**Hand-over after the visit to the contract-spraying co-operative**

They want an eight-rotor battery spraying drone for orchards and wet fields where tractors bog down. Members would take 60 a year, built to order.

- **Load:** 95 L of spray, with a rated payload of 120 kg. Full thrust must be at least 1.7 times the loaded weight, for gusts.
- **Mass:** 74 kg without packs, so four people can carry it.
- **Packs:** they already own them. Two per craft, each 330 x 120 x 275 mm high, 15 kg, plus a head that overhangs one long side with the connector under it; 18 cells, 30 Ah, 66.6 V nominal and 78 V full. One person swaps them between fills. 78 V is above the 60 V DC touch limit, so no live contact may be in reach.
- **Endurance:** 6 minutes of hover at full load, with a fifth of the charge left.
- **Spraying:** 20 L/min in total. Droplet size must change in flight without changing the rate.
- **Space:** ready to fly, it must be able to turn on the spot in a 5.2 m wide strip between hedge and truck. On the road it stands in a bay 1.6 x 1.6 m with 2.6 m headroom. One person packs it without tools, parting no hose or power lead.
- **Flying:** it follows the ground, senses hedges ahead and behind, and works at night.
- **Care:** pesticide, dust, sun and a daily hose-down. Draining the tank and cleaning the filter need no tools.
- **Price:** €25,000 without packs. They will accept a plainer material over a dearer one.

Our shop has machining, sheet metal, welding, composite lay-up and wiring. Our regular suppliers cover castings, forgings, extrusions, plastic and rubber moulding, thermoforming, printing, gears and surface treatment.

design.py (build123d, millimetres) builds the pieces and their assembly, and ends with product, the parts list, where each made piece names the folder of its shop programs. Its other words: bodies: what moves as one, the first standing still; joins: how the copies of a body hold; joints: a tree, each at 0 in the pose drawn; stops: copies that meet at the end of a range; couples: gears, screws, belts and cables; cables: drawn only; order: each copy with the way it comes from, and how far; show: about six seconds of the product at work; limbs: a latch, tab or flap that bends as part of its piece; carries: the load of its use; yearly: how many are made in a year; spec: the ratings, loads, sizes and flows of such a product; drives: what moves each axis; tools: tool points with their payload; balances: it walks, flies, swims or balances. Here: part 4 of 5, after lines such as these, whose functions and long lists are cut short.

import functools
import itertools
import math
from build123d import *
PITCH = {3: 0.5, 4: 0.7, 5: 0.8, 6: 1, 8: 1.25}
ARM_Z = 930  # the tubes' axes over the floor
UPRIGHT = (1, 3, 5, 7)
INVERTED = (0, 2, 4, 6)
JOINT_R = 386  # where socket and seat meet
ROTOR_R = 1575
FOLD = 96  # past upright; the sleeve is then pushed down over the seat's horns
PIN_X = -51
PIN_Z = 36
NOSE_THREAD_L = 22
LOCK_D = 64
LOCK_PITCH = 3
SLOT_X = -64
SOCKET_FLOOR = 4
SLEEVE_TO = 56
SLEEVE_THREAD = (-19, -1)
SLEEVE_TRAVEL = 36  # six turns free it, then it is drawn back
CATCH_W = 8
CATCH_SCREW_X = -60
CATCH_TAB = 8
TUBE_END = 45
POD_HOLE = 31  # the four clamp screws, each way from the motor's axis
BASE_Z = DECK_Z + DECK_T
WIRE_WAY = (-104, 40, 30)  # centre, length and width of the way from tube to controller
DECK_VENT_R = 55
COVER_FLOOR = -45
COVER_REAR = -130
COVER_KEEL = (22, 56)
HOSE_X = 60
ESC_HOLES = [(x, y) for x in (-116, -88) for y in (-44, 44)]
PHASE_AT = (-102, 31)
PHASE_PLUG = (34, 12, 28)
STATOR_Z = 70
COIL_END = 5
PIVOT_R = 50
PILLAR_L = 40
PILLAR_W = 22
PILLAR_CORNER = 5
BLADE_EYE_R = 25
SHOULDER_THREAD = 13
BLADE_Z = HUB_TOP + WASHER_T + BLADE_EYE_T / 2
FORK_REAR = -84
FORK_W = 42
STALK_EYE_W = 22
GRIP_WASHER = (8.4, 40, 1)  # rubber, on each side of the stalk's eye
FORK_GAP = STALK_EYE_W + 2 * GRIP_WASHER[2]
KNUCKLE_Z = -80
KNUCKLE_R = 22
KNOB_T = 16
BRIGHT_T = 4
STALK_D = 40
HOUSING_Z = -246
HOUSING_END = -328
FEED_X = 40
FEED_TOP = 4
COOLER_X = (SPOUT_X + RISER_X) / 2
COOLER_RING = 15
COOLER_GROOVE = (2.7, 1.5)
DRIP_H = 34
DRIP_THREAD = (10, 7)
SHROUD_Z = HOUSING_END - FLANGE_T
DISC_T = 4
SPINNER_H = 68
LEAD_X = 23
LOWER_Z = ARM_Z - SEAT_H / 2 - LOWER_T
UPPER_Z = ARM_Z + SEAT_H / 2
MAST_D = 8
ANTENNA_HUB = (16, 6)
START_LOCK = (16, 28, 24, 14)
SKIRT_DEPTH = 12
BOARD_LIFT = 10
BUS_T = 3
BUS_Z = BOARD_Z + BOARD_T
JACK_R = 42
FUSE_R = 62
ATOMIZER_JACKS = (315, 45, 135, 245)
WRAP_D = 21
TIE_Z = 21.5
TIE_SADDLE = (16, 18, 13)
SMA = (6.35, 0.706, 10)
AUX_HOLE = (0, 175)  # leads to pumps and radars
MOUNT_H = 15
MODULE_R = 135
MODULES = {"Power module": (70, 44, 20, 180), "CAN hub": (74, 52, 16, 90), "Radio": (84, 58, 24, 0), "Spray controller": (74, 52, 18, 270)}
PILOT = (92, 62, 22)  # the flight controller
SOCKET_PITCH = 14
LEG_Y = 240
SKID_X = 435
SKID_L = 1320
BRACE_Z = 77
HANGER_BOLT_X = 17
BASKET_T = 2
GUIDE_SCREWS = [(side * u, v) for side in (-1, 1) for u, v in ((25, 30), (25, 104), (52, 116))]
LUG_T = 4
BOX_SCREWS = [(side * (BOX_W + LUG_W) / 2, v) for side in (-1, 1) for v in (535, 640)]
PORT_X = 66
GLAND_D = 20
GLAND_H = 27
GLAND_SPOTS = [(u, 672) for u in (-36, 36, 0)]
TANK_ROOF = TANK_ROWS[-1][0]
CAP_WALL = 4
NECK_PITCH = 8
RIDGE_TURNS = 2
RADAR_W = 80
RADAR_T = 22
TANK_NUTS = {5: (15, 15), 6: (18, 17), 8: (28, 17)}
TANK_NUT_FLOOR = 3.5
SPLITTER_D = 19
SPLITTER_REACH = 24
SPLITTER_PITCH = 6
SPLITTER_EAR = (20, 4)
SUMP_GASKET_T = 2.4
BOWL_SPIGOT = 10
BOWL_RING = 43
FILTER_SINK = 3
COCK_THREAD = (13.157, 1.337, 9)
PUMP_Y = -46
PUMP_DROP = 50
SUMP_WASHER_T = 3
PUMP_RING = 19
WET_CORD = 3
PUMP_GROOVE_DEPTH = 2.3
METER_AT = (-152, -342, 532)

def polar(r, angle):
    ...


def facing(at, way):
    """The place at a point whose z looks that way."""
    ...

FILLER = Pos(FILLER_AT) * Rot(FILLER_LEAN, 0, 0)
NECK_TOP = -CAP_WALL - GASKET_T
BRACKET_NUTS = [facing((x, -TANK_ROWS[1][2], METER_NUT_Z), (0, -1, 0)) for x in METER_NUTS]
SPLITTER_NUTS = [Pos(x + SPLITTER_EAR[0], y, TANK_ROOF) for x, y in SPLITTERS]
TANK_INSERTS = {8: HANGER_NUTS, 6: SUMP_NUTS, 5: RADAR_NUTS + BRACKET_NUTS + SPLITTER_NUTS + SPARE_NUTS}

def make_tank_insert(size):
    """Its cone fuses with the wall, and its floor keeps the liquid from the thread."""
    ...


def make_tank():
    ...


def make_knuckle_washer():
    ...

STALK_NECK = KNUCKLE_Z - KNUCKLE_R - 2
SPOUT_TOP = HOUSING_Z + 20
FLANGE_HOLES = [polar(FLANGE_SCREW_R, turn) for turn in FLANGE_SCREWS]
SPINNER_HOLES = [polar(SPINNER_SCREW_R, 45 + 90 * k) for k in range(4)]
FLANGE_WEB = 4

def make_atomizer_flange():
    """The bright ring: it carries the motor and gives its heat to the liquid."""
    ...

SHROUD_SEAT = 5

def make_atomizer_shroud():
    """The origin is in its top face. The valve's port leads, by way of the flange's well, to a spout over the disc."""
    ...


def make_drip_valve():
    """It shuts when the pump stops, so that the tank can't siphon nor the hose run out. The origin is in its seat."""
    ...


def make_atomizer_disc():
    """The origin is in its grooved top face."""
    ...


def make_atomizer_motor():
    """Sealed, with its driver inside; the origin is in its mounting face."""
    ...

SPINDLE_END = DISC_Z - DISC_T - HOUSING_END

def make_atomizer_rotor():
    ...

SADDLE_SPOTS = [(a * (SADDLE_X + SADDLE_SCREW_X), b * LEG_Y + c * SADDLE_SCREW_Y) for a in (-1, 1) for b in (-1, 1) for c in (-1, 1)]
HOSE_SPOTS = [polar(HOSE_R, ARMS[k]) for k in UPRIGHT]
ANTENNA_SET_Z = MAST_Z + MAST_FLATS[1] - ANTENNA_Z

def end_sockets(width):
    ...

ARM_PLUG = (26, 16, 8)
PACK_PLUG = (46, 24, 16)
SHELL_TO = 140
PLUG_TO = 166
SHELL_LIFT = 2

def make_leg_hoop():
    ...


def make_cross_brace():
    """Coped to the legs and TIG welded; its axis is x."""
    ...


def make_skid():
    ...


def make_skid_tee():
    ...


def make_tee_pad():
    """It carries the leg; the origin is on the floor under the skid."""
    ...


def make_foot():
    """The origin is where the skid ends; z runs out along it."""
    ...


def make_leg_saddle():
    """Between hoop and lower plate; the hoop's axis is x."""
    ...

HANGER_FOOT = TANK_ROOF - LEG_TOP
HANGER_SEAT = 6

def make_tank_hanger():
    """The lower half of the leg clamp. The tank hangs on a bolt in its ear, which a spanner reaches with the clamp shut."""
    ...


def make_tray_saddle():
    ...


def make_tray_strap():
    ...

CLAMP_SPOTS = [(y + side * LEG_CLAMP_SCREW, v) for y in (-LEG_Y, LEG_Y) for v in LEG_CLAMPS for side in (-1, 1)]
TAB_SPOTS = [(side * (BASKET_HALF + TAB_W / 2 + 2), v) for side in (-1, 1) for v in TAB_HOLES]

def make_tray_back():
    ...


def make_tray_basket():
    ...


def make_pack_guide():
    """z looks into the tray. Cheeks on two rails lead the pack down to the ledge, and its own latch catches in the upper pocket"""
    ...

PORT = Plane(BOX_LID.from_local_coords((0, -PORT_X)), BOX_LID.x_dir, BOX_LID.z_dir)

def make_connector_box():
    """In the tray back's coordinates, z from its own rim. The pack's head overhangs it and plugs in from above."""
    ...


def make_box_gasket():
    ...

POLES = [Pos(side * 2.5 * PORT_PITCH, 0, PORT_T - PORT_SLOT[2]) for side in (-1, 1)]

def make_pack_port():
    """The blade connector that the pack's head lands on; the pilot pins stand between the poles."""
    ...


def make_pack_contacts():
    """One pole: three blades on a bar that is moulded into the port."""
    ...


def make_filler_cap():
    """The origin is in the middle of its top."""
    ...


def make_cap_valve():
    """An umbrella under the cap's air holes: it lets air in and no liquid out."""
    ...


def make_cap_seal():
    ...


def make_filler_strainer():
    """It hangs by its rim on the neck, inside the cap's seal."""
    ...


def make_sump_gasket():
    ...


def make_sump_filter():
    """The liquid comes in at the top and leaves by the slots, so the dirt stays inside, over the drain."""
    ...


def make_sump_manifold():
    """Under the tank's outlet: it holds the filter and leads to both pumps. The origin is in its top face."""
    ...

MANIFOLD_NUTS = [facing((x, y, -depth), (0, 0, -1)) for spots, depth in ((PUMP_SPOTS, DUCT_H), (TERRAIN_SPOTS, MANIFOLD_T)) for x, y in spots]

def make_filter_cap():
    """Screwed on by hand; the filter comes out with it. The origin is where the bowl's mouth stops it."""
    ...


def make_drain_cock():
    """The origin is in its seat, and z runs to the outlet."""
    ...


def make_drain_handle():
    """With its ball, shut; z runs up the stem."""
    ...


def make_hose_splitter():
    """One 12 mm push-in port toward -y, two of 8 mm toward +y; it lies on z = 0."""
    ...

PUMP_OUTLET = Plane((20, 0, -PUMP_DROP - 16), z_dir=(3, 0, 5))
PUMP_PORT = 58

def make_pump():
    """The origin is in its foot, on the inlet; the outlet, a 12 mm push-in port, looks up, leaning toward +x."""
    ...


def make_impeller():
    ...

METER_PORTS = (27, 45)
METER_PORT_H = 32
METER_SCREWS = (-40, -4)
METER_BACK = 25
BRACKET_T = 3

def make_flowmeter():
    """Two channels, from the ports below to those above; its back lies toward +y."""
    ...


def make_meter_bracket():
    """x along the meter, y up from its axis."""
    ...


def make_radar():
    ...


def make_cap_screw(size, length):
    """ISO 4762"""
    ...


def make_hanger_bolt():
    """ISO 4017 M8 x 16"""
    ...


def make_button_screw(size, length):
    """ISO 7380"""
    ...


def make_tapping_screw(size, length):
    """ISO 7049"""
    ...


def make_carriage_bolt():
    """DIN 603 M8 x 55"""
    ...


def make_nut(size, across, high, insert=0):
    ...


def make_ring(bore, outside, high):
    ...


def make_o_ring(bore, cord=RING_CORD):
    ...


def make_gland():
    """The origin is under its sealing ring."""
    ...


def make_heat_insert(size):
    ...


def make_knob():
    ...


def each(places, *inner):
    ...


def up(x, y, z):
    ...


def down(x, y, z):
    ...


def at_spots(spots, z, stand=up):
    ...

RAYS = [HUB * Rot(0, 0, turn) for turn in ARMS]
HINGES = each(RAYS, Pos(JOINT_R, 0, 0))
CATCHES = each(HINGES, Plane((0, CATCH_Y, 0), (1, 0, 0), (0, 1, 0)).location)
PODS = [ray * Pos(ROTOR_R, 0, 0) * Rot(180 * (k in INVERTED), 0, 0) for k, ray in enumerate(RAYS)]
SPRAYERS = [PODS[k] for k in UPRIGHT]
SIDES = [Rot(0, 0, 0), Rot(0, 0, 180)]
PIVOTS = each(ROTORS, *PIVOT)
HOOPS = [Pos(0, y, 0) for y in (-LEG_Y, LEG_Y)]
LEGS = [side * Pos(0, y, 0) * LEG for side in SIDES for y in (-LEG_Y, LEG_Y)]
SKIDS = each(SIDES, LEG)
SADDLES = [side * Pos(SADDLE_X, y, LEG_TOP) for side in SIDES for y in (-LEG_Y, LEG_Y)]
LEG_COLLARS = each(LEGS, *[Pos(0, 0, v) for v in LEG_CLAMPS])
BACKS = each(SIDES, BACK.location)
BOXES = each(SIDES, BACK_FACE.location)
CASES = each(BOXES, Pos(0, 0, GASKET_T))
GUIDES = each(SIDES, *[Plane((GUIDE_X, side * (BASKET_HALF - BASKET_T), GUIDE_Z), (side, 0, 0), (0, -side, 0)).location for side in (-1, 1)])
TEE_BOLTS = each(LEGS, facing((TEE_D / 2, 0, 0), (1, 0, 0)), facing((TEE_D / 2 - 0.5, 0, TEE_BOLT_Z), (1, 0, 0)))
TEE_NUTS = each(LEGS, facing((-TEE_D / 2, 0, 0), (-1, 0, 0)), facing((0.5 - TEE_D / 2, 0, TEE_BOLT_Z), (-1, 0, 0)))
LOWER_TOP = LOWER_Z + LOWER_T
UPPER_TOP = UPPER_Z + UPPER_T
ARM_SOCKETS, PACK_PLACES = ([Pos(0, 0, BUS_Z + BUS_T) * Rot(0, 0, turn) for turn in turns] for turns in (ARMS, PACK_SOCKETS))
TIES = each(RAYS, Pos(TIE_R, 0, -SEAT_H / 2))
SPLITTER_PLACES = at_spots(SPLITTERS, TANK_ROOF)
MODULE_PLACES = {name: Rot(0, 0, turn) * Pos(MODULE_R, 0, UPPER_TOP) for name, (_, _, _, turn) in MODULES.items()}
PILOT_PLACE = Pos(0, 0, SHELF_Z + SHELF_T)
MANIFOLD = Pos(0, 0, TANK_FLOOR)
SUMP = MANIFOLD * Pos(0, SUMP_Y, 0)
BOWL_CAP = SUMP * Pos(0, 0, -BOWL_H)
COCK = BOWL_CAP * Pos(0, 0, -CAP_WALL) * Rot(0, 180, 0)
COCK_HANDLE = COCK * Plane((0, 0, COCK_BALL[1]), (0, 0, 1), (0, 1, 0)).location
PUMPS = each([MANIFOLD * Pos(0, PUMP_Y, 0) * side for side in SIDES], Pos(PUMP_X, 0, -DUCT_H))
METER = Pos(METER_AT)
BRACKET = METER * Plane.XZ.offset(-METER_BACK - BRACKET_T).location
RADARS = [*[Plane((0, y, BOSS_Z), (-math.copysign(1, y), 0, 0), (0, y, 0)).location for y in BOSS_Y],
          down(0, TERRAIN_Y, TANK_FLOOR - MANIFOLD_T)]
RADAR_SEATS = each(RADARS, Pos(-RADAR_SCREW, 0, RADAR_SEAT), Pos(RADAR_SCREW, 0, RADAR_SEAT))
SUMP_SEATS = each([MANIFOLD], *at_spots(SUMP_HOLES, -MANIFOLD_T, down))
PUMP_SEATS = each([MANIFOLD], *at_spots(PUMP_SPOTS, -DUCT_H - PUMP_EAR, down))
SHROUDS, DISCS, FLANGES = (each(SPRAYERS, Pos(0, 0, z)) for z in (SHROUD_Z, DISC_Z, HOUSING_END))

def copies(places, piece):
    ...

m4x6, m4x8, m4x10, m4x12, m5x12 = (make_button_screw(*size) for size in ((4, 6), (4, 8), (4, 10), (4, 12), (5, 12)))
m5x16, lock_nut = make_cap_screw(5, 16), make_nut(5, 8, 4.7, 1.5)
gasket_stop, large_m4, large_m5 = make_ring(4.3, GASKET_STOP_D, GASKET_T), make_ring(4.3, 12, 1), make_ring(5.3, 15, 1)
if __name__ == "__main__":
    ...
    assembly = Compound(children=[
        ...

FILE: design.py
        *copies(each(SPRAYERS, *[facing((0, side * STALK_EYE_W / 2, KNUCKLE_Z), (0, side, 0)) for side in (-1, 1)]), make_ring(*GRIP_WASHER)),  # Knuckle friction washer
        *copies(each(SPRAYERS, up(0, -FORK_W / 2, KNUCKLE_Z) * Rot(90, 0, 0)), make_carriage_bolt()),  # Knuckle bolt
        *copies(each(SPRAYERS, facing((0, FORK_W / 2, KNUCKLE_Z), (0, 1, 0))), make_knuckle_washer()),  # Knuckle washer
        *copies(each(SPRAYERS, facing((0, FORK_W / 2 + BRIGHT_T, KNUCKLE_Z), (0, 1, 0))), make_knob()),  # Knuckle knob

        *copies(FLANGES, make_atomizer_flange()),  # Atomizer flange
        *copies(FLANGES, make_atomizer_motor()),  # Atomizer motor
        *copies(FLANGES, make_atomizer_rotor()),  # Atomizer rotor
        *copies(each(FLANGES, *at_spots(SPINNER_HOLES, -FLANGE_WEB, down)), make_cap_screw(3, 10)),  # Atomizer motor screw
        *copies(SHROUDS, make_atomizer_shroud()),  # Atomizer shroud
        *copies(each(SHROUDS, up(COOLER_X, 0, -COOLER_GROOVE[1] / 2)), make_o_ring(COOLER_RING)),  # Shroud seal
        *copies(each(SHROUDS, up(FEED_X, 0, FEED_TOP)), make_drip_valve()),  # Anti-drip valve
        *copies(each(SHROUDS, *at_spots(FLANGE_HOLES, -SHROUD_SEAT, down)), make_tapping_screw(2.9, 32)),  # Shroud screw
        *copies(DISCS, make_atomizer_disc()),  # Atomizer disc
        *copies(each(DISCS, down(0, 0, -DISC_T)), large_m4),  # Disc washer
        *copies(each(DISCS, down(0, 0, -DISC_T - 1)), m4x10),  # Disc screw

        *copies(HOOPS, make_leg_hoop()),  # Leg hoop
        *copies(each(HOOPS, up(0, 0, BRACE_Z)), make_cross_brace()),  # Cross brace
        *copies(LEGS, make_skid_tee()),  # Skid tee
        *copies(each(SIDES, *at_spots([(SKID_X, -LEG_Y), (SKID_X, LEG_Y)], 0)), make_tee_pad()),  # Tee pad
        *copies(SKIDS, make_skid()),  # Skid
        *copies(TEE_BOLTS, make_cap_screw(5, 40)),  # Tee bolt
        *copies(TEE_NUTS, lock_nut),  # Tee nut
        *copies(each(SKIDS, *[facing((0, side * SKID_L / 2, 0), (0, side, 0)) for side in (-1, 1)]), make_foot()),  # Foot
        *copies(SADDLES, make_leg_saddle()),  # Leg saddle
        *copies(SADDLES, make_tank_hanger()),  # Tank hanger
        *copies(at_spots(SADDLE_SPOTS, LOWER_TOP), make_cap_screw(6, 45)),  # Leg screw
        *copies(LEG_COLLARS, make_tray_saddle()),  # Tray saddle
        *copies(each(LEG_COLLARS, SIDES[1]), make_tray_strap()),  # Tray strap
        *copies(each(BOXES, *at_spots(CLAMP_SPOTS, 0)), make_cap_screw(5, 35)),  # Tray clamp screw
        *copies(BACKS, make_tray_back()),  # Tray back
        *copies(SIDES, make_tray_basket()),  # Tray basket
        *copies(each(BOXES, *at_spots(TAB_SPOTS, BASKET_T)), m5x12),  # Basket screw
        *copies(each(BACKS, *at_spots(TAB_SPOTS, 0, down)), lock_nut),  # Basket nut
        *copies(GUIDES, make_pack_guide()),  # Pack guide
        *copies(each(GUIDES, *at_spots(GUIDE_SCREWS, 0, down)), make_heat_insert(4)),  # Guide insert
        *copies(each(GUIDES, *at_spots(GUIDE_SCREWS, -BASKET_T, down)), m4x10),  # Guide screw
        *copies(each(BACKS, *at_spots(GLAND_SPOTS, 0, down)), make_gland()),  # Lead gland
        *copies(each(BOXES, *at_spots(GLAND_SPOTS, 0)), make_nut(GLAND_D, 26, 6)),  # Gland nut
        *copies(BOXES, make_box_gasket()),  # Box gasket
        *copies(each(BOXES, *at_spots(BOX_SCREWS, 0)), gasket_stop),  # Box spacer
        *copies(CASES, make_connector_box()),  # Connector box
        *copies(each(CASES, *at_spots(BOX_SCREWS, LUG_T)), large_m4),  # Box washer
        *copies(each(CASES, *at_spots(BOX_SCREWS, LUG_T + 1)), make_button_screw(4, 16)),  # Box screw
        *copies(each(BACKS, *at_spots(BOX_SCREWS, 0, down)), make_nut(4, 7, 3.2, 1.8)),  # Box nut
        *copies(each(CASES, PORT.location), make_pack_port()),  # Pack port
        *copies(each(each(CASES, PORT.location), *POLES), make_pack_contacts()),  # Pack contacts

        Pos() * make_tank(),  # Tank-1
        *copies(TANK_INSERTS[8], make_tank_insert(8)),  # Hanger insert
        *copies(TANK_INSERTS[6], make_tank_insert(6)),  # Sump insert
        *copies(TANK_INSERTS[5], make_tank_insert(5)),  # Tank insert
        *copies(each(SADDLES, up(HANGER_BOLT_X, 0, HANGER_FOOT + HANGER_SEAT)), make_hanger_bolt()),  # Hanger screw
        *copies(SPLITTER_PLACES, make_hose_splitter()),  # Hose splitter
        *copies(each(SPLITTER_NUTS, up(0, 0, SPLITTER_EAR[1])), m5x12),  # Splitter screw
        FILLER * up(0, 0, NECK_TOP) * make_filler_strainer(),  # Filler strainer-1
        FILLER * up(0, 0, -CAP_WALL) * make_cap_seal(),  # Cap seal-1
        FILLER * make_filler_cap(),  # Filler cap-1
        FILLER * make_cap_valve(),  # Cap valve-1
        SUMP * up(0, 0, -SUMP_GASKET_T) * make_sump_gasket(),  # Sump gasket-1
        MANIFOLD * make_sump_manifold(),  # Sump manifold-1
        *copies(each([MANIFOLD], *MANIFOLD_NUTS), make_heat_insert(5)),  # Manifold insert
        BOWL_CAP * up(0, 0, BOWL_SPIGOT - FILTER_SINK) * make_sump_filter(),  # Sump filter-1
        BOWL_CAP * make_filter_cap(),  # Filter cap-1
        BOWL_CAP * up(0, 0, BOWL_SPIGOT / 2) * make_o_ring(BOWL_RING, WET_CORD),  # Filter cap seal-1
        COCK * make_drain_cock(),  # Drain cock-1
        COCK_HANDLE * make_drain_handle(),  # Drain handle-1
        *copies(SUMP_SEATS, make_ring(6.4, 17, SUMP_WASHER_T)),  # Manifold washer
        *copies(each(SUMP_SEATS, up(0, 0, SUMP_WASHER_T)), make_cap_screw(6, 25)),  # Manifold screw
        *copies(each(PUMPS, up(0, 0, PUMP_GROOVE_DEPTH / 2)), make_o_ring(PUMP_RING, WET_CORD)),  # Pump seal
        *copies(PUMPS, make_pump()),  # Pump
        *copies(PUMPS, make_impeller()),  # Pump impeller
        *copies(PUMP_SEATS, make_ring(5.3, 10, 1)),  # Pump washer
        *copies(each(PUMP_SEATS, up(0, 0, 1)), make_cap_screw(5, 14)),  # Pump screw
        METER * make_flowmeter(),  # Flowmeter-1
        BRACKET * make_meter_bracket(),  # Meter bracket-1
        *copies([BRACKET * down(x, 0, 0) for x in METER_SCREWS], m4x10),  # Meter screw
        *copies(each(BRACKET_NUTS, up(0, 0, BRACKET_T)), make_cap_screw(5, 12)),  # Bracket screw
        *copies(RADARS, make_radar()),  # Radar
        *copies(RADAR_SEATS[:4], m5x16),  # Radar screw
        *copies(RADAR_SEATS[4:], make_cap_screw(5, 14)),  # Terrain radar screw
    ])


# ======== Pieces

BLACK = "#232325 anodised"
POWDERED = "#232325 paint"
SILVER = "aluminium"
PLASTIC = "#262628 plastic"
CARBON = "#45413c plastic"
CANOPY_GREY = "#9c9d9f plastic"
AL = "aluminium 6061-T6"
AL7 = "aluminium 7075-T6"
SHEET = "aluminium 5052-H32"
STAINLESS = "stainless steel 303"


def made(folder, material, finish, **more):
    return {"folder": folder, "material": material, "finish": finish, **more}


def unit(bought, material, finish, grams, **more):
    return {"bought": bought, "material": material, "finish": finish, "grams": grams, **more}


def standard(bought, finish="blackened steel", **more):
    return {"bought": bought, "finish": finish, **more}


def thread(male, d, start, end, pitch=None):
    return {"male": male, "d": d, "pitch": pitch or PITCH[d], "from": list(start), "to": list(end)}


def tank_insert(size, grams):
    across, length = TANK_NUTS[size]
    return unit(f"flush spin-weld boss {across} x {length}, HDPE, with a blind stainless threaded insert M{size}", "HDPE", "white plastic", grams,
                threads=[thread(False, size, (0, 0, 0), (0, 0, TANK_NUT_FLOOR - length))])


MOTOR = "wound stator 135 x 25 of a frameless brushless outrunner motor, 45 rpm/V, 78 V, 40 N m peak"
ATOMIZER = "sealed brushless atomizer motor 46 x 68 with driver, 78 V 600 W"
PUMP = "flexible-impeller pump with brushless motor and driver, 12 L/min at 2 bar, 78 V 180 W"
ANTENNA = "GNSS antenna with compass, 110 mm, 5 V"
DRAIN = "stainless mini drain ball valve G1/4, T handle, PTFE seats"
PACK_PORT = "finger-proof blade battery connector with two pilot pins, 80 V 500 A, 700 A for 60 s"
BRIGHT = "stainless steel"
FOAM = "foam"  # closed-cell EPDM

# Screws into metal are set with medium threadlocker, and the lock sleeves' threads and shoulders are greased
PIECES = {
    "Lower plate": made("lower_plate", AL7, BLACK),
    "Upper plate": made("upper_plate", AL7, BLACK),
    "Hub post": made("hub_post", AL, BLACK),
    "Hinge seat": made("hinge_seat", AL7, BLACK, threads=[thread(True, LOCK_D, (-NOSE_THREAD_L, 0, 0), (0, 0, 0), LOCK_PITCH)]),
    "Arm socket": made("arm_socket", AL7, BLACK),
    "Lock sleeve": made("lock_sleeve", AL7, BLACK, threads=[thread(False, LOCK_D, *[(0, 0, z) for z in SLEEVE_THREAD], LOCK_PITCH)]),
    "Sleeve catch": made("sleeve_catch", "stainless spring steel 301", BRIGHT, flexible=True),
    "Hinge pin": made("hinge_pin", STAINLESS, BRIGHT),
    "Skirt": made("skirt", "ASA", CANOPY_GREY),
    "Canopy": made("canopy", "ASA", CANOPY_GREY),
    "Canopy gasket": made("canopy_gasket", FOAM, "black rubber"),
    "Lamp bezel": made("lamp_bezel", "PA12", PLASTIC),
    "Side cover": made("side_cover", SHEET, "#93a0a6 paint"),
    "Side gasket": made("side_gasket", FOAM, "black rubber"),
    "Mast foot": made("mast_foot", AL, SILVER),
    "Mast": made("mast", AL7, BLACK),
    "Distribution board": made("distribution_board", "FR4", "green"),
    "Plus busbar": made("plus_busbar", "copper", "copper"),
    "Minus busbar": made("minus_busbar", "copper", "copper"),
    "Controller shelf": made("controller_shelf", SHEET, BLACK),
    "Motor saddle": made("motor_saddle", AL, BLACK),
    "Motor strap": made("motor_strap", AL, BLACK),
    "Motor plate": made("motor_plate", AL, BLACK),
    "Pod cover": made("pod_cover", "ASA", PLASTIC),
    "Spray pod cover": made("spray_pod_cover", "ASA", PLASTIC),
    "Stator carrier": made("stator_carrier", AL, BLACK),
    "Bearing spacer": made("bearing_spacer", AL, SILVER),
    "Shaft spacer": made("shaft_spacer", AL, SILVER),
    "Motor shaft": made("motor_shaft", "stainless steel 420", BRIGHT),
    "Rotor bell": made("rotor_bell", AL, BLACK),
    "Blade hub": made("blade_hub", AL7, BLACK),
    "Blade strap": made("blade_strap", AL7, BLACK),
    "Upper blade": made("upper_blade", "PA6/6T-GF35", "#303032 plastic"),
    "Lower blade": made("lower_blade", "PA6/6T-GF35", "#303032 plastic"),
    "Upper blade core": made("upper_blade_core", "PA6/6T-GF35", "#303032 plastic"),
    "Lower blade core": made("lower_blade_core", "PA6/6T-GF35", "#303032 plastic"),
    "Atomizer fork": made("atomizer_fork", "acetal (POM)", PLASTIC),
    "Atomizer stalk": made("atomizer_stalk", "PA6-GF30", PLASTIC),
    "Knuckle washer": made("knuckle_washer", AL, SILVER),
    "Atomizer flange": made("atomizer_flange", AL, SILVER),
    "Atomizer shroud": made("atomizer_shroud", "PA12", PLASTIC,
                            threads=[thread(False, DRIP_THREAD[0], (FEED_X, 0, FEED_TOP), (FEED_X, 0, FEED_TOP - DRIP_THREAD[1] - 2), 1)]),
    "Atomizer disc": made("atomizer_disc", "PA12", PLASTIC),
    "Leg hoop": made("leg_hoop", AL, POWDERED),
    "Cross brace": made("cross_brace", AL, POWDERED),
    "Skid tee": made("skid_tee", AL, SILVER),
    "Skid": made("skid", AL7, BLACK),
    "Foot": made("foot", "rubber EPDM", "black rubber"),
    "Tee pad": made("tee_pad", "rubber EPDM", "black rubber"),
    "Leg saddle": made("leg_saddle", AL, BLACK),
    "Tank hanger": made("tank_hanger", AL, BLACK),
    "Tray saddle": made("tray_saddle", AL, BLACK),
    "Tray strap": made("tray_strap", AL, BLACK),
    "Tray back": made("tray_back", SHEET, POWDERED),
    "Tray basket": made("tray_basket", SHEET, POWDERED),
    "Pack guide": made("pack_guide", "PA6", PLASTIC),
    "Connector box": made("connector_box", "ASA", PLASTIC),
    "Tank": made("tank", "HDPE", "white plastic"),
    "Filler cap": made("filler_cap", "PA12", PLASTIC),
    "Filler strainer": made("filler_strainer", "PA12", "white plastic"),
    "Cap seal": made("cap_seal", FOAM, "black rubber"),
    "Sump gasket": made("sump_gasket", "rubber FKM", "black rubber"),
    "Sump manifold": made("sump_manifold", "PA12", "white plastic"),
    "Filter cap": made("filter_cap", "PA12", "white plastic",
                       threads=[thread(False, COCK_THREAD[0], (0, 0, -CAP_WALL), (0, 0, BOWL_SPIGOT - FILTER_SINK), COCK_THREAD[1])]),
    "Sump filter": made("sump_filter", "PA12", "white plastic"),
    "Meter bracket": made("meter_bracket", AL7, BLACK),
    "Blade bush": made("blade_bush", "phosphor bronze", "bronze"),
    "Box gasket": made("box_gasket", FOAM, "black rubber"),

    "Arm tube": unit("carbon fibre tube 50 x 44, roll-wrapped with an outer glass ply, cut to 1230", "carbon fibre", CARBON, 838),
    "Stator": unit(MOTOR, "electrical steel", "steel", 900),
    "Winding": unit(MOTOR, "copper", "copper", 480),
    "Magnet ring": unit("magnet rotor ring 145 x 28, 42 poles, of a frameless brushless outrunner motor", "NdFeB magnets on steel", "nickel", 400),
    "Motor controller": unit("potted FOC motor controller, 83 V 160 A, IP67", "aluminium", BLACK, 430,
                             threads=[thread(False, 4, (x, y, BASE_Z), (x, y, BASE_Z + 8)) for x, y in ESC_HOLES]),
    "Atomizer motor": unit(ATOMIZER, "aluminium", BLACK, 240, threads=[thread(False, 3, (x, y, 0), (x, y, 7)) for x, y in SPINNER_HOLES]),
    "Atomizer rotor": unit(ATOMIZER, "stainless steel", BRIGHT, 100, threads=[thread(False, 4, (0, 0, SPINDLE_END), (0, 0, SPINDLE_END + 12))]),
    "Pump": unit(PUMP, "PP", PLASTIC, 380),
    "Pump impeller": unit(PUMP, "PPS", "white plastic", 50),
    "Flowmeter": unit("two-channel electromagnetic flowmeter, 12 V", "PP", PLASTIC, 230,
                      threads=[thread(False, 4, (x, METER_BACK, 0), (x, METER_BACK - 10, 0)) for x in METER_SCREWS]),
    "Radar": unit("millimetre-wave radar 24 GHz, 12 V, IP67", "PC", "#55565a plastic", 110),
    "Lamp": unit("LED night lamp 12 V 3 W, panel mount", "aluminium", "white plastic", 18),
    "Camera": unit("FPV camera 1080p 12 V, panel mount", "aluminium", "#101014 plastic", 12),
    "Antenna": unit(ANTENNA, "ASA", "#e0452a plastic", 70,
                    threads=[thread(False, 3, (0, -MAST_D / 2, ANTENNA_SET_Z), (0, -ANTENNA_HUB[0] / 2, ANTENNA_SET_Z))]),
    "Radio aerial": unit("2.4 GHz stub antenna, 25 long, on an SMA bulkhead jack, IP67", "TPE", "#d8d8d4 plastic", 7,
                         threads=[thread(True, SMA[0], (0, 0, 0), (0, 0, -SMA[2]), SMA[1])]),
    "Aerial nut": unit("SMA panel nut 1/4-36", "brass", "nickel", 0.5, threads=[thread(False, SMA[0], (0, 0, 0), (0, 0, 2), SMA[1])]),
    "Antenna radome": unit(ANTENNA, "ASA", PLASTIC, 25),
    "Flight controller": unit("agricultural flight controller, eight PWM motor outputs, two start-lock inputs, 5 V", "aluminium", BLACK, 130),
    "Power module": unit("power module 80 V to 12 V 8 A and 5 V 3 A", "aluminium", BLACK, 90),
    "CAN hub": unit("CAN hub, 12 ports, 12 V", "ABS", PLASTIC, 55),
    "Radio": unit("2.4 GHz control and video radio with fan, 12 V", "aluminium", BLACK, 120),
    "Spray controller": unit("spray control module, six isolated PWM outputs, 12 V", "ABS", PLASTIC, 60),
    "Arm outlet": unit("keyed two-pole board socket, sealed, 100 V 180 A", "PA66", "yellow plastic", 24),
    "Arm plug": unit("keyed two-pole cable plug with latch, sealed, 100 V 180 A", "PA66", PLASTIC, 22),
    "Motor plug": unit("keyed three-pole angled cable plug with latch, sealed, 100 V 180 A", "PA66", PLASTIC, 24),
    "Pack inlet": unit("keyed two-pole board socket, sealed, 100 V 500 A, 700 A for 60 s", "PA66", "yellow plastic", 90),
    "Pack plug": unit("keyed two-pole cable plug with latch, sealed, 100 V 500 A, 700 A for 60 s", "PA66", PLASTIC, 72),
    "Pack port": unit(PACK_PORT, "PA66", "#d8d8d4 plastic", 70),
    "Pack contacts": unit(PACK_PORT, "copper", "gold", 29),
    "Hose splitter": unit("push-in Y fitting with mounting ear, 12 to 2 x 8 mm", "POM", PLASTIC, 22),
    "Busbar potting": unit("two-part polyurethane potting resin, V0", "polyurethane resin", "black plastic", 125),
    "Tie saddle": unit("screw-on cable tie saddle, M4", "PA66", "black plastic", 2.5),
    "Cable tie": unit("cable tie 4.8 x 200, nylon, 220 N", "PA66", "black plastic", 1, flexible=True),
    "Rubber mount": unit("rubber buffer mount 15 x 15 M4, two tapped holes", "rubber", "black rubber", 7,
                         threads=[thread(False, 4, (0, 0, 0), (0, 0, 4.5)), thread(False, 4, (0, 0, MOUNT_H), (0, 0, MOUNT_H - 4.5))]),
    "Board standoff": unit("brass hexagon spacer, 10 long, tapped M4 right through", "brass", "brass", 2.8,
                           threads=[thread(False, 4, (0, 0, 0), (0, 0, BOARD_LIFT))]),
    "Hinge bush": unit("flanged composite bush 8 x 10 x 9.5, flange 15", "steel with bronze and PTFE lining", "tin-plated steel", 2.75),
    "Blade washer": unit("composite thrust washer 10 x 20 x 1.5, PTFE side to the blade", "steel with bronze and PTFE lining", "tin-plated steel", 2.7),
    "Wave washer": unit("wave spring washer DIN137 B 10.5 x 21 x 1, for M10", "spring steel", "blackened steel", 2),
    "Bearing spring": unit("wave spring washer for bearing 6004, 41.6 x 35 x 0.5, 75 N", "spring steel", "steel", 1.6, flexible=True),
    "Blade bolt": unit("shoulder screw 10 x 30, M8, ISO 7379, 12.9", "alloy steel 12.9", "zinc steel", 32.7,
                       threads=[thread(True, 8, (0, 0, -2.8), (0, 0, -SHOULDER_THREAD))]),
    "Bore circlip": unit("bore circlip DIN 472 42 x 1.75, groove 44.5 x 1.85", "spring steel", "blackened steel", 5.4),
    "Shaft circlip": unit("external retaining ring for a 20 mm shaft, 1.2 thick", "spring steel", "blackened steel", 1.3),
    "Knuckle knob": unit("fluted knob 38, M8 blind", "PA6", PLASTIC, 22, threads=[thread(False, 8, (0, 0, 0), (0, 0, KNOB_T - 2.5))]),
    "Knuckle bolt": unit("carriage bolt M8 x 55, DIN 603, A2", "stainless steel", "blackened steel", 25, threads=[thread(True, 8, (0, 0, -55), (0, 0, -33))]),
    "Knuckle friction washer": unit("rubber washer M8, 8.4 x 40 x 1, EPDM", "rubber EPDM", "black rubber", 1.4),
    "Anti-drip valve": unit("push-in check valve, 8 mm tube to M10 x 1 with seal, opens at 0.3 bar, FKM", "POM", "white plastic", 8,
                            threads=[thread(True, DRIP_THREAD[0], (0, 0, 0), (0, 0, -DRIP_THREAD[1]), 1)]),
    "Disc washer": unit("large washer ISO 7093 M4", "stainless steel", BRIGHT, 0.8),
    "Fork washer": unit("large washer ISO 7093 M5", "stainless steel", "blackened steel", 1.2),
    "Cover washer": unit("large washer ISO 7093 M5", "stainless steel", "blackened steel", 1.2),
    "Canopy washer": unit("large washer ISO 7093 M4", "stainless steel", "blackened steel", 0.8),
    "Box washer": unit("large washer ISO 7093 M4", "stainless steel", BRIGHT, 0.8),
    "Manifold washer": unit("heavy washer DIN 7349 M6, 6.4 x 17 x 3", "stainless steel", BRIGHT, 4.6),
    "Seat dowel": unit("hardened stainless dowel pin ISO 8734 C1 5 x 12", "stainless steel", BRIGHT, 1.8),
    "Hanger insert": tank_insert(8, 24),
    "Sump insert": tank_insert(6, 10),
    "Tank insert": tank_insert(5, 5.5),
    "Drain cock": unit(DRAIN, "stainless steel", BRIGHT, 62, threads=[thread(True, COCK_THREAD[0], (0, 0, 0), (0, 0, -COCK_THREAD[2]), COCK_THREAD[1])]),
    "Drain handle": unit(DRAIN, "stainless steel", PLASTIC, 7),
    "Canopy spacer": unit("nylon spacer 4.3 x 8 x 2", "PA6", "black plastic", 0.1),
    "Box spacer": unit("nylon spacer 4.3 x 8 x 2", "PA6", "black plastic", 0.1),
    "Side spacer": unit("nylon spacer 4.3 x 8 x 2", "PA6", "black plastic", 0.1),
    "Side nut": unit("bonding nut M4 on a 14 mm plate", "stainless steel", BRIGHT, 2, threads=[thread(False, 4, (0, 0, 0), (0, 0, 4.5))]),
    "Start lock": unit("latching push button for a 16 mm hole, twist to release, normally closed contact, IP67", "PA66", "#c8201c plastic", 20,
                       threads=[thread(True, START_LOCK[0], (0, 0, 0), (0, 0, -12), 1)]),
    "Start lock nut": unit("panel nut M16 x 1 for a push button", "brass", "nickel", 2.8, threads=[thread(False, START_LOCK[0], (0, 0, 0), (0, 0, 3), 1)]),
    "Lead grommet": unit("rubber grommet for a 45 mm hole, 45 x 36, 3 mm panel", "rubber", "black rubber", 8),
    "Signal grommet": unit("rubber grommet for a 20 mm hole, 20 x 15, 3 mm panel", "rubber", "black rubber", 2.2),
    "Hose grommet": unit("rubber grommet for a 20 mm hole, 20 x 15, 3 mm panel", "rubber", "black rubber", 2.2),
    "Lead gland": unit("cable gland M20 x 1.5, cable 7 to 13 mm, nylon, IP68", "PA6", "black plastic", 13,
                       threads=[thread(True, GLAND_D, (0, 0, 0), (0, 0, -8), 1.5)]),
    "Gland nut": unit("gland locknut M20 x 1.5, nylon", "PA6", "black plastic", 2, threads=[thread(False, GLAND_D, (0, 0, 0), (0, 0, 6), 1.5)]),
    "Cap valve": unit("umbrella check valve 22 mm, FKM", "rubber FKM", "black rubber", 0.8),

    "Bearing outer ring": standard("BEARING 6004", "steel"),
    "Bearing inner ring": standard("BEARING 6004", "steel"),
    "Skirt washer": standard("ISO7089 M3", BRIGHT),
    "Pump washer": standard("ISO7089 M5", BRIGHT),
    "Pin clip": standard("DIN6799 6", BRIGHT),
    "Sleeve ring": standard("ORING 56x2", "black rubber"),
    "Pump seal": standard("ORING 19x3", "black rubber", material="rubber FKM"),
    "Shroud seal": standard("ORING 15x2", "black rubber", material="rubber FKM"),
    "Filter cap seal": standard("ORING 43x3", "black rubber", material="rubber FKM"),
    "Cross pin": standard("ISO2338 4x8", BRIGHT, material="stainless steel"),
    "Pod pin": standard("ISO2338 5x16", BRIGHT, material="stainless steel"),
    "Stator dowel": standard("ISO2338 3x12", "steel"),
    "Mast washer": standard("ISO7089 M3", BRIGHT),
    "Mast screw": standard("ISO7380 M3x8", BRIGHT),
    "Mast set screw": standard("ISO4026 M3x4", BRIGHT),
    "Tie saddle screw": standard("ISO7380 M4x6", BRIGHT),
    "Splitter screw": standard("ISO7380 M5x12", BRIGHT),
    "Tee nut": standard("ISO7040 M5", BRIGHT),
    "Basket nut": standard("ISO7040 M5", BRIGHT),
    "Flight controller nut": standard("ISO10511 M4", BRIGHT),
    "Box nut": standard("ISO10511 M4", BRIGHT),
    "Skirt screw": standard("ISO7380 M3x6", BRIGHT),
    "Board screw": standard("ISO7380 M4x6", BRIGHT),
    "Mount screw": standard("ISO7380 M4x8", BRIGHT),
    "Shelf screw": standard("ISO7380 M4x6", BRIGHT),
    "Standoff screw": standard("ISO7380 M4x8", BRIGHT),
    "Module screw": standard("ISO7380 M4x8", BRIGHT),
    "Controller screw": standard("ISO7380 M4x12", BRIGHT),
    "Disc screw": standard("ISO7380 M4x10", BRIGHT),
    "Meter screw": standard("ISO7380 M4x10", BRIGHT),
    "Flight controller screw": standard("ISO7380 M4x12", BRIGHT),
    "Guide screw": standard("ISO7380 M4x10", BRIGHT),
    "Guide insert": standard("INSERT M4x8", "brass"),
    "Manifold insert": standard("INSERT M5x8", "brass"),
    "Box screw": standard("ISO7380 M4x16", BRIGHT),
    "Lower hub screw": standard("ISO7380 M5x12", BRIGHT),
    "Basket screw": standard("ISO7380 M5x12", BRIGHT),
    "Atomizer motor screw": standard("ISO4762 M3x10", BRIGHT),
    "Bracket screw": standard("ISO4762 M5x12", BRIGHT),
    "Terrain radar screw": standard("ISO4762 M5x14", BRIGHT),
    "Pump screw": standard("ISO4762 M5x14", BRIGHT),
    "Tray clamp screw": standard("ISO4762 M5x35", BRIGHT),
    "Manifold screw": standard("ISO4762 M6x25", BRIGHT),
    "Tee bolt": standard("ISO4762 M5x40", BRIGHT),
    "Motor screw": standard("ISO4762 M5x70", BRIGHT),
    "Shaft screw": standard("ISO4762 M6x25", BRIGHT),
    "Leg screw": standard("ISO4762 M6x45", BRIGHT),
    "Hanger screw": standard("ISO4017 M8x16", BRIGHT),
    "Bezel screw": standard("TAPPING 2.9x9.5", BRIGHT),
    "Shroud screw": standard("TAPPING 2.9x32", BRIGHT),
    "Upper hub screw": standard("ISO7380 M5x12"),
    "Catch screw": standard("ISO7380 M3x6"),
    "Side screw": standard("ISO7380 M4x12"),
    "Cover screw": standard("ISO7380 M5x12"),
    "Canopy screw": standard("ISO7380 M4x10"),
    "Blade hub screw": standard("ISO4762 M5x14"),
    "Fork screw": standard("ISO4762 M5x18"),
    "Radar screw": standard("ISO4762 M5x16"),
}


# ======== Bodies and joints

def named(name, count=1, k=0):
    """The copies in the k-th set of that many."""
    return [f"{name}-{k * count + i + 1}" for i in range(count)]


def one(name, k=0):
    return f"{name}-{k + 1}"


def sets(k, counts):
    return [copy for name, count in counts.items() for copy in named(name, count, k)]


def spot(place, point=(0, 0, 0)):
    return list((place * Pos(point)).position)


def way(place, direction):
    return list(((place * Pos(direction)).position - place.position).normalized())


X = (1, 0, 0)
Y = (0, 1, 0)
Z = (0, 0, 1)
INWARD = (-1, 0, 0)
AHEAD = (0, -1, 0)
DOWN = (0, 0, -1)
WORLD = Pos()
ARM_SET = {"Arm socket": 1, "Hinge bush": 2, "Cross pin": 2, "Sleeve ring": 1, "Arm tube": 1, "Motor saddle": 2, "Pod pin": 2, "Motor strap": 2,
           "Motor screw": 4, "Motor plate": 1, "Motor controller": 1, "Controller screw": 4, "Motor plug": 1, "Stator carrier": 1, "Stator dowel": 1,
           "Stator": 1, "Winding": 1, "Bearing outer ring": 2, "Bearing spacer": 1, "Bearing spring": 1, "Bore circlip": 1}
PLAIN_SET = {"Pod cover": 1, "Cover washer": 2, "Cover screw": 2}
SPRAY_SET = {"Spray pod cover": 1, "Atomizer fork": 1, "Fork washer": 2, "Fork screw": 2, "Knuckle friction washer": 2, "Knuckle bolt": 1,
             "Knuckle washer": 1, "Knuckle knob": 1}
STALK_SET = {"Atomizer stalk": 1, "Atomizer flange": 1, "Atomizer motor": 1, "Atomizer motor screw": 4, "Atomizer shroud": 1, "Shroud screw": 3,
             "Anti-drip valve": 1, "Shroud seal": 1}
ROTOR_SET = {"Bearing inner ring": 2, "Motor shaft": 1, "Shaft circlip": 1, "Rotor bell": 1, "Magnet ring": 1, "Blade hub": 1, "Blade hub screw": 4,
             "Shaft screw": 1, "Blade strap": 1, "Blade bolt": 2,
             "Blade washer": 4, "Wave washer": 2, "Shaft spacer": 1}
DISC_SET = {"Atomizer rotor": 1, "Atomizer disc": 1, "Disc washer": 1, "Disc screw": 1}
PILLAR_CORNER_AT = (PIVOT_R - PILLAR_L / 2 + PILLAR_CORNER, PILLAR_W / 2 - PILLAR_CORNER)
BLADE_SWING = round(180 - math.degrees(math.atan2(*PILLAR_CORNER_AT[::-1]) + math.asin((BLADE_EYE_R + PILLAR_CORNER) / math.hypot(*PILLAR_CORNER_AT))), 1)
CAP_TURNS = RIDGE_TURNS + 1
UNLOCKED = 360 * SLEEVE_TRAVEL / LOCK_PITCH
SLEEVE_RUN = ROTOR_R + COVER_REAR + 1.4 - JOINT_R - SLEEVE_TO  # off its thread it slides along the tube, to the pod's leaning wall
CATCH_LIFT = 8
CATCH_ROOT = CATCH_SCREW_X + 3


def blade(k, p, part=""):
    return one(("Upper blade" if k in UPRIGHT else "Lower blade") + part, k // 2 * 2 + p)


def moulding(k, p):
    """From the inside out."""
    return [one("Blade bush", 2 * k + p), blade(k, p, " core"), blade(k, p)]


def knuckle_swing(corner):
    """Until the stalk's shoulder meets the fork's slanted edge, which runs up to a corner that far from the stalk."""
    rise, across, down = COVER_FLOOR - KNUCKLE_Z, math.sqrt((STALK_D / 2 - 3) ** 2 - (FORK_GAP / 2) ** 2), KNUCKLE_Z - STALK_NECK + 1
    edge = math.atan2(corner, -rise) - math.acos(KNUCKLE_R / math.hypot(corner, rise))
    return round(math.degrees(edge + math.acos(KNUCKLE_R / math.hypot(across, down)) - math.atan2(across, down)), 1)


def stowed(k):
    """Before an arm goes up, its catch is lifted, its sleeve undone, and its blades are laid along it."""
    return {f"catch {k + 1}": CATCH_LIFT, f"lock {k + 1}.turn": UNLOCKED, f"blade {k + 1}a": 90, f"blade {k + 1}b": -90}


BODIES = {"frame": ["Lower plate-1"]}
JOINTS = []
STOPS = []
DRIVES = []
LIMBS = []
COUPLES = []
for k, (hinge, pod) in enumerate(zip(HINGES, PODS)):
    arm, rotor, sleeve = (f"{name} {k + 1}" for name in ("arm", "rotor", "sleeve"))
    BODIES[arm] = sets(k, ARM_SET) + sets(k // 2, SPRAY_SET if k in UPRIGHT else PLAIN_SET)
    BODIES[sleeve], BODIES[rotor] = [one("Lock sleeve", k)], sets(k, ROTOR_SET)
    JOINTS += [{"name": f"fold {k + 1}", "type": "hinge", "on": "frame", "moves": arm, "at": spot(hinge, (PIN_X, 0, PIN_Z)),
                "axis": way(hinge, AHEAD), "range": [0, FOLD], "after": stowed(k)},
               {"name": f"lock {k + 1}", "type": "turn-slide", "on": arm, "moves": sleeve, "at": spot(hinge), "axis": way(hinge, X),
                "range": [0, SLEEVE_RUN], "after": {f"catch {k + 1}": CATCH_LIFT}, "holds_by": [one("Sleeve catch", k), one("Lock sleeve", k)]},
               {"name": rotor, "type": "hinge", "on": arm, "moves": rotor, "at": spot(pod, (0, 0, STATOR_Z)), "axis": list(Z)}]
    STOPS += [{"joint": f"fold {k + 1}", "at": angle, "between": [one("Arm socket", k), one("Hinge seat", k)]} for angle in (0, FOLD)]
    STOPS += [{"joint": f"lock {k + 1}.slide", "at": run, "between": [one("Lock sleeve", k), met]}
              for run, met in ((0, one("Arm socket", k)), (SLEEVE_RUN, one("Spray pod cover" if k in UPRIGHT else "Pod cover", k // 2)))]
    # The seat's thread leads the sleeve for its first six turns; beyond them, and on the folded arm, it is pushed without turning
    COUPLES.append({"follows": f"lock {k + 1}.slide", "drive": f"lock {k + 1}.turn", "ratio": LOCK_PITCH / 360,
                    "between": [one("Lock sleeve", k), one("Hinge seat", k)]})
    LIMBS.append({"name": f"catch {k + 1}", "of": one("Sleeve catch", k), "box": [[CATCH_ROOT, -CATCH_W, -1], [0, CATCH_W, CATCH_TAB]],
                  "at": spot(CATCHES[k], (CATCH_ROOT, 0, 0)), "axis": way(CATCHES[k], AHEAD), "range": [0, CATCH_LIFT]})
    DRIVES.append({"joint": rotor, "by": [one("Stator", k), one("Magnet ring", k)], "rated": 18, "peak": 34, "speed": 2500 * 6})
    for p, letter in enumerate("ab"):
        name = f"blade {k + 1}{letter}"
        BODIES[name] = moulding(k, p)[::-1]
        JOINTS.append({"name": name, "type": "hinge", "on": rotor, "moves": name, "at": spot(PIVOTS[2 * k + p], (0, 0, BLADE_Z)), "axis": way(pod, Z),
                       "range": [-BLADE_SWING, BLADE_SWING],
                       "holds_by": [one("Blade washer", 4 * k + 2 * p + 1), blade(k, p)]})
        STOPS += [{"joint": name, "at": angle, "between": [blade(k, p), one("Blade hub", k)]} for angle in (-BLADE_SWING, BLADE_SWING)]
for i, k in enumerate(UPRIGHT):
    name, stalk, swing = f"atomizer {i + 1}", f"stalk {i + 1}", [-knuckle_swing(COVER_KEEL[1]), knuckle_swing(-FORK_REAR)]
    BODIES[stalk], BODIES[name], knuckle = sets(i, STALK_SET), sets(i, DISC_SET), [one("Atomizer fork", i), one("Atomizer stalk", i)]
    JOINTS += [{"name": stalk, "type": "hinge", "on": f"arm {k + 1}", "moves": stalk, "at": spot(PODS[k], (0, 0, KNUCKLE_Z)), "axis": way(PODS[k], Y),
                "range": swing, "holds_by": [one("Knuckle friction washer", 2 * i), one("Atomizer stalk", i)]},
               {"name": name, "type": "hinge", "on": stalk, "moves": name, "at": spot(FLANGES[i]), "axis": list(Z)}]
    STOPS += [{"joint": stalk, "at": angle, "between": knuckle} for angle in swing]
    DRIVES.append({"joint": name, "by": [one("Atomizer motor", i), one("Atomizer rotor", i)], "rated": 0.33, "peak": 0.45, "speed": 15000 * 6})
for i, pump in enumerate(PUMPS):
    name = f"pump {i + 1}"
    BODIES[name] = [one("Pump impeller", i)]
    JOINTS.append({"name": name, "type": "hinge", "on": "frame", "moves": name, "at": spot(pump, (0, 0, -PUMP_DROP)), "axis": way(pump, Y)})
    DRIVES.append({"joint": name, "by": [one("Pump", i), one("Pump impeller", i)], "rated": 0.35, "peak": 0.7, "speed": 4000 * 6})
BODIES["cap"] = ["Filler cap-1", "Cap seal-1", "Cap valve-1"]
JOINTS.append({"name": "cap", "type": "screw", "on": "frame", "moves": "cap", "at": spot(FILLER), "axis": way(FILLER, Z), "pitch": NECK_PITCH,
               "range": [0, 360 * CAP_TURNS], "comes_out": True})
BODIES["filter cap"], BODIES["drain"] = ["Filter cap-1", "Filter cap seal-1", "Sump filter-1", "Drain cock-1"], ["Drain handle-1"]
JOINTS += [{"name": "filter cap", "type": "screw", "on": "frame", "moves": "filter cap", "at": spot(BOWL_CAP), "axis": list(DOWN), "pitch": NECK_PITCH,
            "range": [0, 360 * CAP_TURNS], "comes_out": True, "holds_by": ["Filter cap seal-1", "Sump manifold-1"]},
           {"name": "drain", "type": "hinge", "on": "filter cap", "moves": "drain", "at": spot(COCK_HANDLE), "axis": way(COCK_HANDLE, Z),
            "range": [0, 90], "holds_by": ["Drain cock-1", "Drain handle-1"]}]

GROMMETS = sets(0, {"Lead grommet": 2, "Signal grommet": 1, "Hose grommet": 4})
WELDED_IN = sets(0, {"Hanger insert": 4, "Sump insert": 4, "Tank insert": len(TANK_INSERTS[5])})
JOINS = [
    *[[copy, one(host, k), how] for k in range(8) for name, count, host, how in (
        ("Arm tube", 1, "Arm socket", "glue"), ("Cross pin", 2, "Arm socket", "press"), ("Hinge bush", 2, "Arm socket", "press"),
        ("Pin clip", 1, "Hinge pin", "snap"), ("Motor plug", 1, "Motor controller", "snap"), ("Cable tie", 1, "Tie saddle", "tie"),
        ("Stator", 1, "Stator carrier", "glue"), ("Stator dowel", 1, "Stator carrier", "press"), ("Bore circlip", 1, "Stator carrier", "snap"),
        ("Bearing inner ring", 2, "Motor shaft", "press"), ("Shaft circlip", 1, "Motor shaft", "snap"), ("Motor shaft", 1, "Rotor bell", "press"),
        ("Magnet ring", 1, "Rotor bell", "glue"),
        ("Arm plug", 1, "Arm outlet", "snap")) for copy in named(name, count, k)],
    *[[*pair, "overmould"] for k in range(8) for p in range(2) for pair in itertools.combinations(moulding(k, p), 2)],
    *[[copy, one("Hinge seat", k % 8), "glue"] for k in range(16) for copy in named("Seat dowel", 2, k)],
    *[[one("Pod pin", j), one("Motor saddle", j), "press"] for j in range(16)],
    *[[one("Tee pad", j), one("Skid tee", j), "glue"] for j in range(4)],
    *[[copy, one("Pack guide", j), "press"] for j in range(4) for copy in named("Guide insert", len(GUIDE_SCREWS), j)],
    *[[copy, "Sump manifold-1", "press"] for copy in named("Manifold insert", len(MANIFOLD_NUTS))],
    *[[copy, "Lower plate-1", "snap"] for copy in GROMMETS],
    *[[copy, bus, "solder"] for copy in named("Arm outlet", 8) + named("Pack inlet", 2) + ["Distribution board-1"]
      for bus in ("Plus busbar-1", "Minus busbar-1")],
    *[[one(a, i), one(b, i), how] for i in range(2)
      for a, b, how in (("Pack plug", "Pack inlet", "snap"), ("Cross brace", "Leg hoop", "weld"), ("Pack port", "Connector box", "glue"))],
    *[[copy, one("Skid", i), "press"] for i in range(2) for copy in named("Foot", 2, i)],
    *[[copy, "Lamp bezel-1", "glue"] for copy in named("Lamp", 2) + ["Camera-1"]],
    *[[copy, "Canopy-1", "glue"] for copy in named("Side nut", 6)],
    *[[copy, "Tank-1", "weld"] for copy in WELDED_IN],
    *[["Busbar potting-1", copy, "glue"] for copy in ("Distribution board-1", "Plus busbar-1", "Minus busbar-1")],
    ["Sump filter-1", "Filter cap-1", "glue"],
    ["Cap seal-1", "Filler cap-1", "glue"], ["Cap valve-1", "Filler cap-1", "snap"], ["Filler strainer-1", "Tank-1", "rests"]]


# ======== Cables and hoses

def via(body, place, *marks):
    return [[body, spot(place, point), way(place, direction)] for point, direction in marks]


def cable(d, finish, *stretches):
    return {"d": d, "finish": finish, "through": [mark for stretch in stretches for mark in stretch]}


RED = "red rubber"
DARK = "black rubber"
GREY = "#9a9a9a rubber"
PALE = "#e8e8e4 plastic"
WRAP = "#18181a plastic"

LANES = {"plus": polar(4.7, 150), "minus": polar(4.7, 30), "hose": polar(4.7, 270), "signal": polar(7.1, 90), "lead": polar(7.4, 330)}  # in the wrap
PLUG_Z = BUS_Z + BUS_T + SHELL_LIFT + ARM_PLUG[1] / 2 - ARM_Z
SLOT_ENTRY = WIRE_WAY[0] - 44


COIL_R = 16
WRAP_TO = JOINT_R + 80
COIL_FROM = WRAP_TO + 50
COIL_TO = ROTOR_R - 220
COIL_TURNS = 5
COIL_STEPS = 15


def through_the_hinge(k, y=0, z=0):
    return (via("frame", TIES[k], ((-TIE_SADDLE[0] / 2, y, TIE_Z + z), X), ((TIE_SADDLE[0] / 2, y, TIE_Z + z), X))
            + via("frame", HINGES[k], ((SLOT_X, y, z), X)) + via(f"arm {k + 1}", RAYS[k], ((JOINT_R + SOCKET_FLOOR, y, z), X), ((WRAP_TO, y, z), X)))


def up_to_the_controller(k, y=0, z=0):
    return via(f"arm {k + 1}", PODS[k], ((SLOT_ENTRY, y, z - 3), X), ((WIRE_WAY[0] - z, y, BASE_Z), Z))


def down_the_arm(k, lane):
    """From the tie through the hinge. In the tube the bundle lies in a loose coil: it gives 140 mm, and folding the arm draws 55."""
    (y, z), arm, turns = LANES[lane], f"arm {k + 1}", COIL_TURNS + 0.5 * (k in INVERTED)
    start, length = math.degrees(math.atan2(z, y)), COIL_TO - COIL_FROM
    coil = [via(arm, RAYS[k] * Rot(start + 360 * turns * n / COIL_STEPS, 0, 0),
                ((COIL_FROM + length * n / COIL_STEPS, COIL_R, 0), (length, 0, math.tau * turns * COIL_R * (0 < n < COIL_STEPS))))[0]
            for n in range(COIL_STEPS + 1)]
    return through_the_hinge(k, y, z) + coil


def through(*marks):
    return via("frame", WORLD, *marks)


def into(marks):
    return [[body, point, [-c for c in direction]] for body, point, direction in reversed(marks)]


def case_of(name):
    return (PILOT, PILOT_PLACE) if name == "Flight controller" else (MODULES[name][:3], MODULE_PLACES[name])


def socket(name, slot, side):
    """Where a lead leaves one of the sockets along a module's side."""
    (_, width, height), place = case_of(name)
    return via("frame", place, *[((SOCKET_PITCH * (slot - 1.5), side * (width / 2 + out), height / 2), (0, side, 0)) for out in (-4, 2)])


def end_socket(name, slot, end=-1):
    (length, width, height), place = case_of(name)
    y = SOCKET_PITCH * (slot - (end_sockets(width) - 1) / 2)
    return via("frame", place, *[((end * (length / 2 + out), y, height / 2), (end, 0, 0)) for out in (-4, 2)])


def jack(angle):
    return through(((*polar(JACK_R, angle), BUS_Z), Z))


# Supply: two 18-cell packs in parallel, 66.6 V (78.3 V full), 450 A in loaded hover, 1280 A with every controller at its limit.
# Each pack's half goes through port, 50 mm2 leads, plug and inlet (500 A, 700 A for 60 s) to the potted 20 x 3 copper busbars.
# A link joins the two ports' pilot pins: the packs switch on only when both are seated and within 1 V, and an idle pack goes off when the other is lifted.
# 78 V: each motor controller (160 A, 34 N m) has a latched outlet and two 16 mm2 leads; its winding plugs into it. It commutates without sensors.
# 78 V, fuses in holders on the distribution board: each atomizer 9 A (12.5 A), each pump 2.7 A (5 A), the power module 1.8 A (5 A).
# 12 V 8 A from the power module: through the CAN hub to three radars, flowmeter, radio and camera; through the flight controller to spray controller and lamps.
# 5 V 3 A from the power module: flight controller and antenna.
# Commands: each motor controller has a screened PWM lead of its own from the flight controller; no bus is shared, and none goes to the spray gear.
# Each pump and atomizer has its own isolated PWM line from the spray controller, by way of the board. CAN serves only radars, flowmeter and radio.
# The handset's stop cuts all drives, through either aerial; lifting the packs isolates the craft.
# 5 V: each start lock opens a loop of its own to the flight controller, which then starts no drive; while the drives turn it ignores both.
CABLES = []
for k, (ray, pod) in enumerate(zip(RAYS, PODS)):
    arm, end, slot = f"arm {k + 1}", 1 if k < 4 else -1, k if k < 4 else 7 - k
    CABLES += [cable(WRAP_D, WRAP, through_the_hinge(k)), cable(WRAP_D - 2, WRAP, up_to_the_controller(k, 0, 2))]  # spiral wrap against every edge
    for lane, finish in (("plus", RED), ("minus", DARK)):
        CABLES.append(cable(8, finish, via("frame", ray, ((PLUG_TO, 1.5 * LANES[lane][0], PLUG_Z), X)), down_the_arm(k, lane),
                            up_to_the_controller(k, *LANES[lane])))
    CABLES.append(cable(4, GREY, end_socket("Flight controller", slot, end), through(((end * 62, SOCKET_PITCH * (slot - 1.5), UPPER_TOP + 8), DOWN)),
                        via("frame", ray, ((SHELL_TO, 0, 14), X)), down_the_arm(k, "signal"), up_to_the_controller(k, *LANES["signal"])))
    CABLES += [cable(6.5, DARK, via(arm, pod, ((PHASE_AT[0] + PHASE_PLUG[0] / 2, PHASE_AT[1], 22 - n), X), ((-POD_HOLE - 8, DECK_VENT_R + n, 22), X),
                                    ((0, DECK_VENT_R + n, BASE_Z + 10), Z), ((0, DECK_VENT_R + n, STATOR_Z - COIL_END), Z))) for n in (-7, 0, 7)]
ROOF_LANE = TANK_ROOF + SPLITTER_D / 2
for k, splitter, side, roof in ((1, 0, -1, [((-70, -70, ROOF_LANE), X), ((150, -70, ROOF_LANE), X)]),
                                (3, 1, 1, [((-60, 105, ROOF_LANE + 4), (2, 1, 0)), ((55, 160, ROOF_LANE + 4), (1, 1, 0))]),
                                (5, 1, -1, [((-166, 56, ROOF_LANE), (-1, 1, 0))]),
                                (7, 0, 1, [((-72, -96, ROOF_LANE), X), ((-42, -126, ROOF_LANE), AHEAD), ((-60, -164, ROOF_LANE), (-1, -1, 0))])):
    arm, stalk, angle = f"arm {k + 1}", f"stalk {k // 2 + 1}", ATOMIZER_JACKS[k // 2]
    # Hose and lead each lie in a loop in the pod's nose, which pays out the 31 mm that the stalk's swing draws
    CABLES += [cable(8, PALE, via("frame", SPLITTER_PLACES[splitter], ((side * SPLITTER_PITCH, SPLITTER_REACH, SPLITTER_D / 2), Y)), through(*roof),
                     through(((*HOSE_SPOTS[k // 2], LOWER_Z - 2 * SKIRT_DEPTH), Z), ((*HOSE_SPOTS[k // 2], LOWER_Z - 5), Z)), down_the_arm(k, "hose"),
                     via(arm, PODS[k], ((SLOT_ENTRY, 0, -17), X), ((TUBE_END - 6, 4, -16), X), ((68, -22, -19), AHEAD), ((56, -47, 5), Z),
                         ((56, -23, 29), Y), ((57, 2, 5), DOWN), ((HOSE_X, 4, COVER_FLOOR + 4), DOWN)),
                     via(stalk, PODS[k], ((44, 4, -130), (-1, 0, -5)), ((35, 3, -205), DOWN), ((FEED_X + 1, 0, -260), DOWN),
                         ((FEED_X, 0, SHROUD_Z + FEED_TOP + DRIP_H), DOWN))),
               cable(4.5, DARK, jack(angle), through(((*polar(FUSE_R, angle + 15), ARM_Z + 10), (*polar(1, angle + 15), 0))),
                     via("frame", RAYS[k], ((SHELL_TO, 9, 8), X)), down_the_arm(k, "lead"),
                     via(arm, PODS[k], ((SLOT_ENTRY, 13, -12), X), ((TUBE_END - 2, 13, -12), X), ((62, 30, -14), Y), ((52, 44, 6), Z),
                         ((64, 18, 26), AHEAD), ((68, -4, 4), DOWN), ((HOSE_X + 1, -4, COVER_FLOOR + 4), DOWN)),
                     via(stalk, PODS[k], ((38, -4, -130), (-1, 0, -4)), ((LEAD_X, 0, SPOUT_TOP + 12), DOWN), ((LEAD_X, 0, HOUSING_Z), DOWN),
                         ((LEAD_X - 3, 0, HOUSING_END + SPINNER_H), DOWN)))]
pack_link = [through(((hand * 200, 122, TANK_ROOF + 4), (hand, 0, 0)), ((hand * 276, 70, 796), (hand * 2, -4, -4)), ((hand * 292, 14, 738), (0, -1, -2)))
             + via("frame", back, ((*GLAND_SPOTS[2], -GLAND_H), Z), ((*GLAND_SPOTS[2], PORT_X - 10), Z)) for hand, back in zip((1, -1), BACKS)]
CABLES.append(cable(7, DARK, into(pack_link[0]), pack_link[1]))
for hand, inlet, back in zip((1, -1), PACK_PLACES, BACKS):
    for side, finish in ((hand, RED), (-hand, DARK)):
        y, z, lane, (u, v) = 8 * side, SHELL_LIFT + PACK_PLUG[1] / 2, 146 + 7 * side * hand, GLAND_SPOTS[side > 0]
        CABLES.append(cable(13, finish, via("frame", inlet, ((PLUG_TO, y, z), X), ((PLUG_TO + 42, y, z - 42), DOWN)),
                            via("frame", WORLD, ((hand * 200, lane, TANK_ROOF + 8), (hand, 0, 0)),
                                ((hand * (290 + 4 * side * hand), lane - 50, 792 - 7 * side * hand), (hand * 2, -4, -4)),
                                ((hand * 298, hand * u + 14, 738), (0, -1, -2))),
                            via("frame", back, ((u, v, -GLAND_H), Z), ((u, v, PORT_X - 10), Z))))
for pump, port, splitter, under in zip(PUMPS, METER_PORTS[::-1], SPLITTER_PLACES,
                                       ([((114, PUMP_Y - 50, 372), (0, -5, 1)), ((30, -195, 420), (-5, -3, 1))], [((-114, PUMP_Y - 50, 372), (0, -5, 1))])):
    x = METER_AT[0] + port
    CABLES += [cable(12, PALE, via("frame", pump * PUMP_OUTLET.location, ((0, 0, PUMP_PORT), Z)), via("frame", WORLD, *under),
                     via("frame", METER, ((port, 50, -METER_PORT_H - 54), (0, -4, 1)), ((port, 0, -METER_PORT_H), Z))),
               cable(12, PALE, via("frame", METER, ((port, 0, METER_PORT_H), Z)),
                     via("frame", WORLD, ((x, -325, 690), Z), ((x, -325, 765), Z), ((x, -300, 820), (0, 1, 1)), ((x, -LEG_Y - 6, TANK_ROOF + 9), Y)),
                     via("frame", splitter, ((0, -SPLITTER_REACH, SPLITTER_D / 2), Y)))]


def down_the_tank(j, last=7):
    """The j-th of six leads: through the lower plate, over the tank's roof and down its back."""
    (u, v), x = polar(5, 60 * j), 72 + 6 * j
    return via("frame", WORLD, *[((u, AUX_HOLE[1] + v, 912), DOWN), ((u, AUX_HOLE[1] + v, 876), DOWN), ((x - 8, 236, TANK_ROOF + 6), (1, 2, 0)),
                                 ((x, 300, 818), (0, 9, -8)), ((x, 319, 770), DOWN), ((x, 319, 600), DOWN),
                                 ((x, 276, 546), (0, -23, -21))][:last])


def radar_plug(i):
    return into(via("frame", RADARS[i], ((0, -RADAR_W / 2 - 14, RADAR_T / 2), AHEAD)))


def from_can_hub(slot, side):
    """Down through the window beside it."""
    return socket("CAN hub", slot, side) + through(((-side * 42, MODULE_R + SOCKET_PITCH * (slot - 1.5), UPPER_Z - 2), DOWN))


CABLES += [
    cable(4, GREY, from_can_hub(3, -1), down_the_tank(0, 6), through(((72, 340, 540), DOWN), ((36, 356, 492), INWARD)), radar_plug(1)),
    cable(4, GREY, from_can_hub(2, -1), down_the_tank(1), through(((30, 240, 420), (-1, -1, -3))), radar_plug(2)),
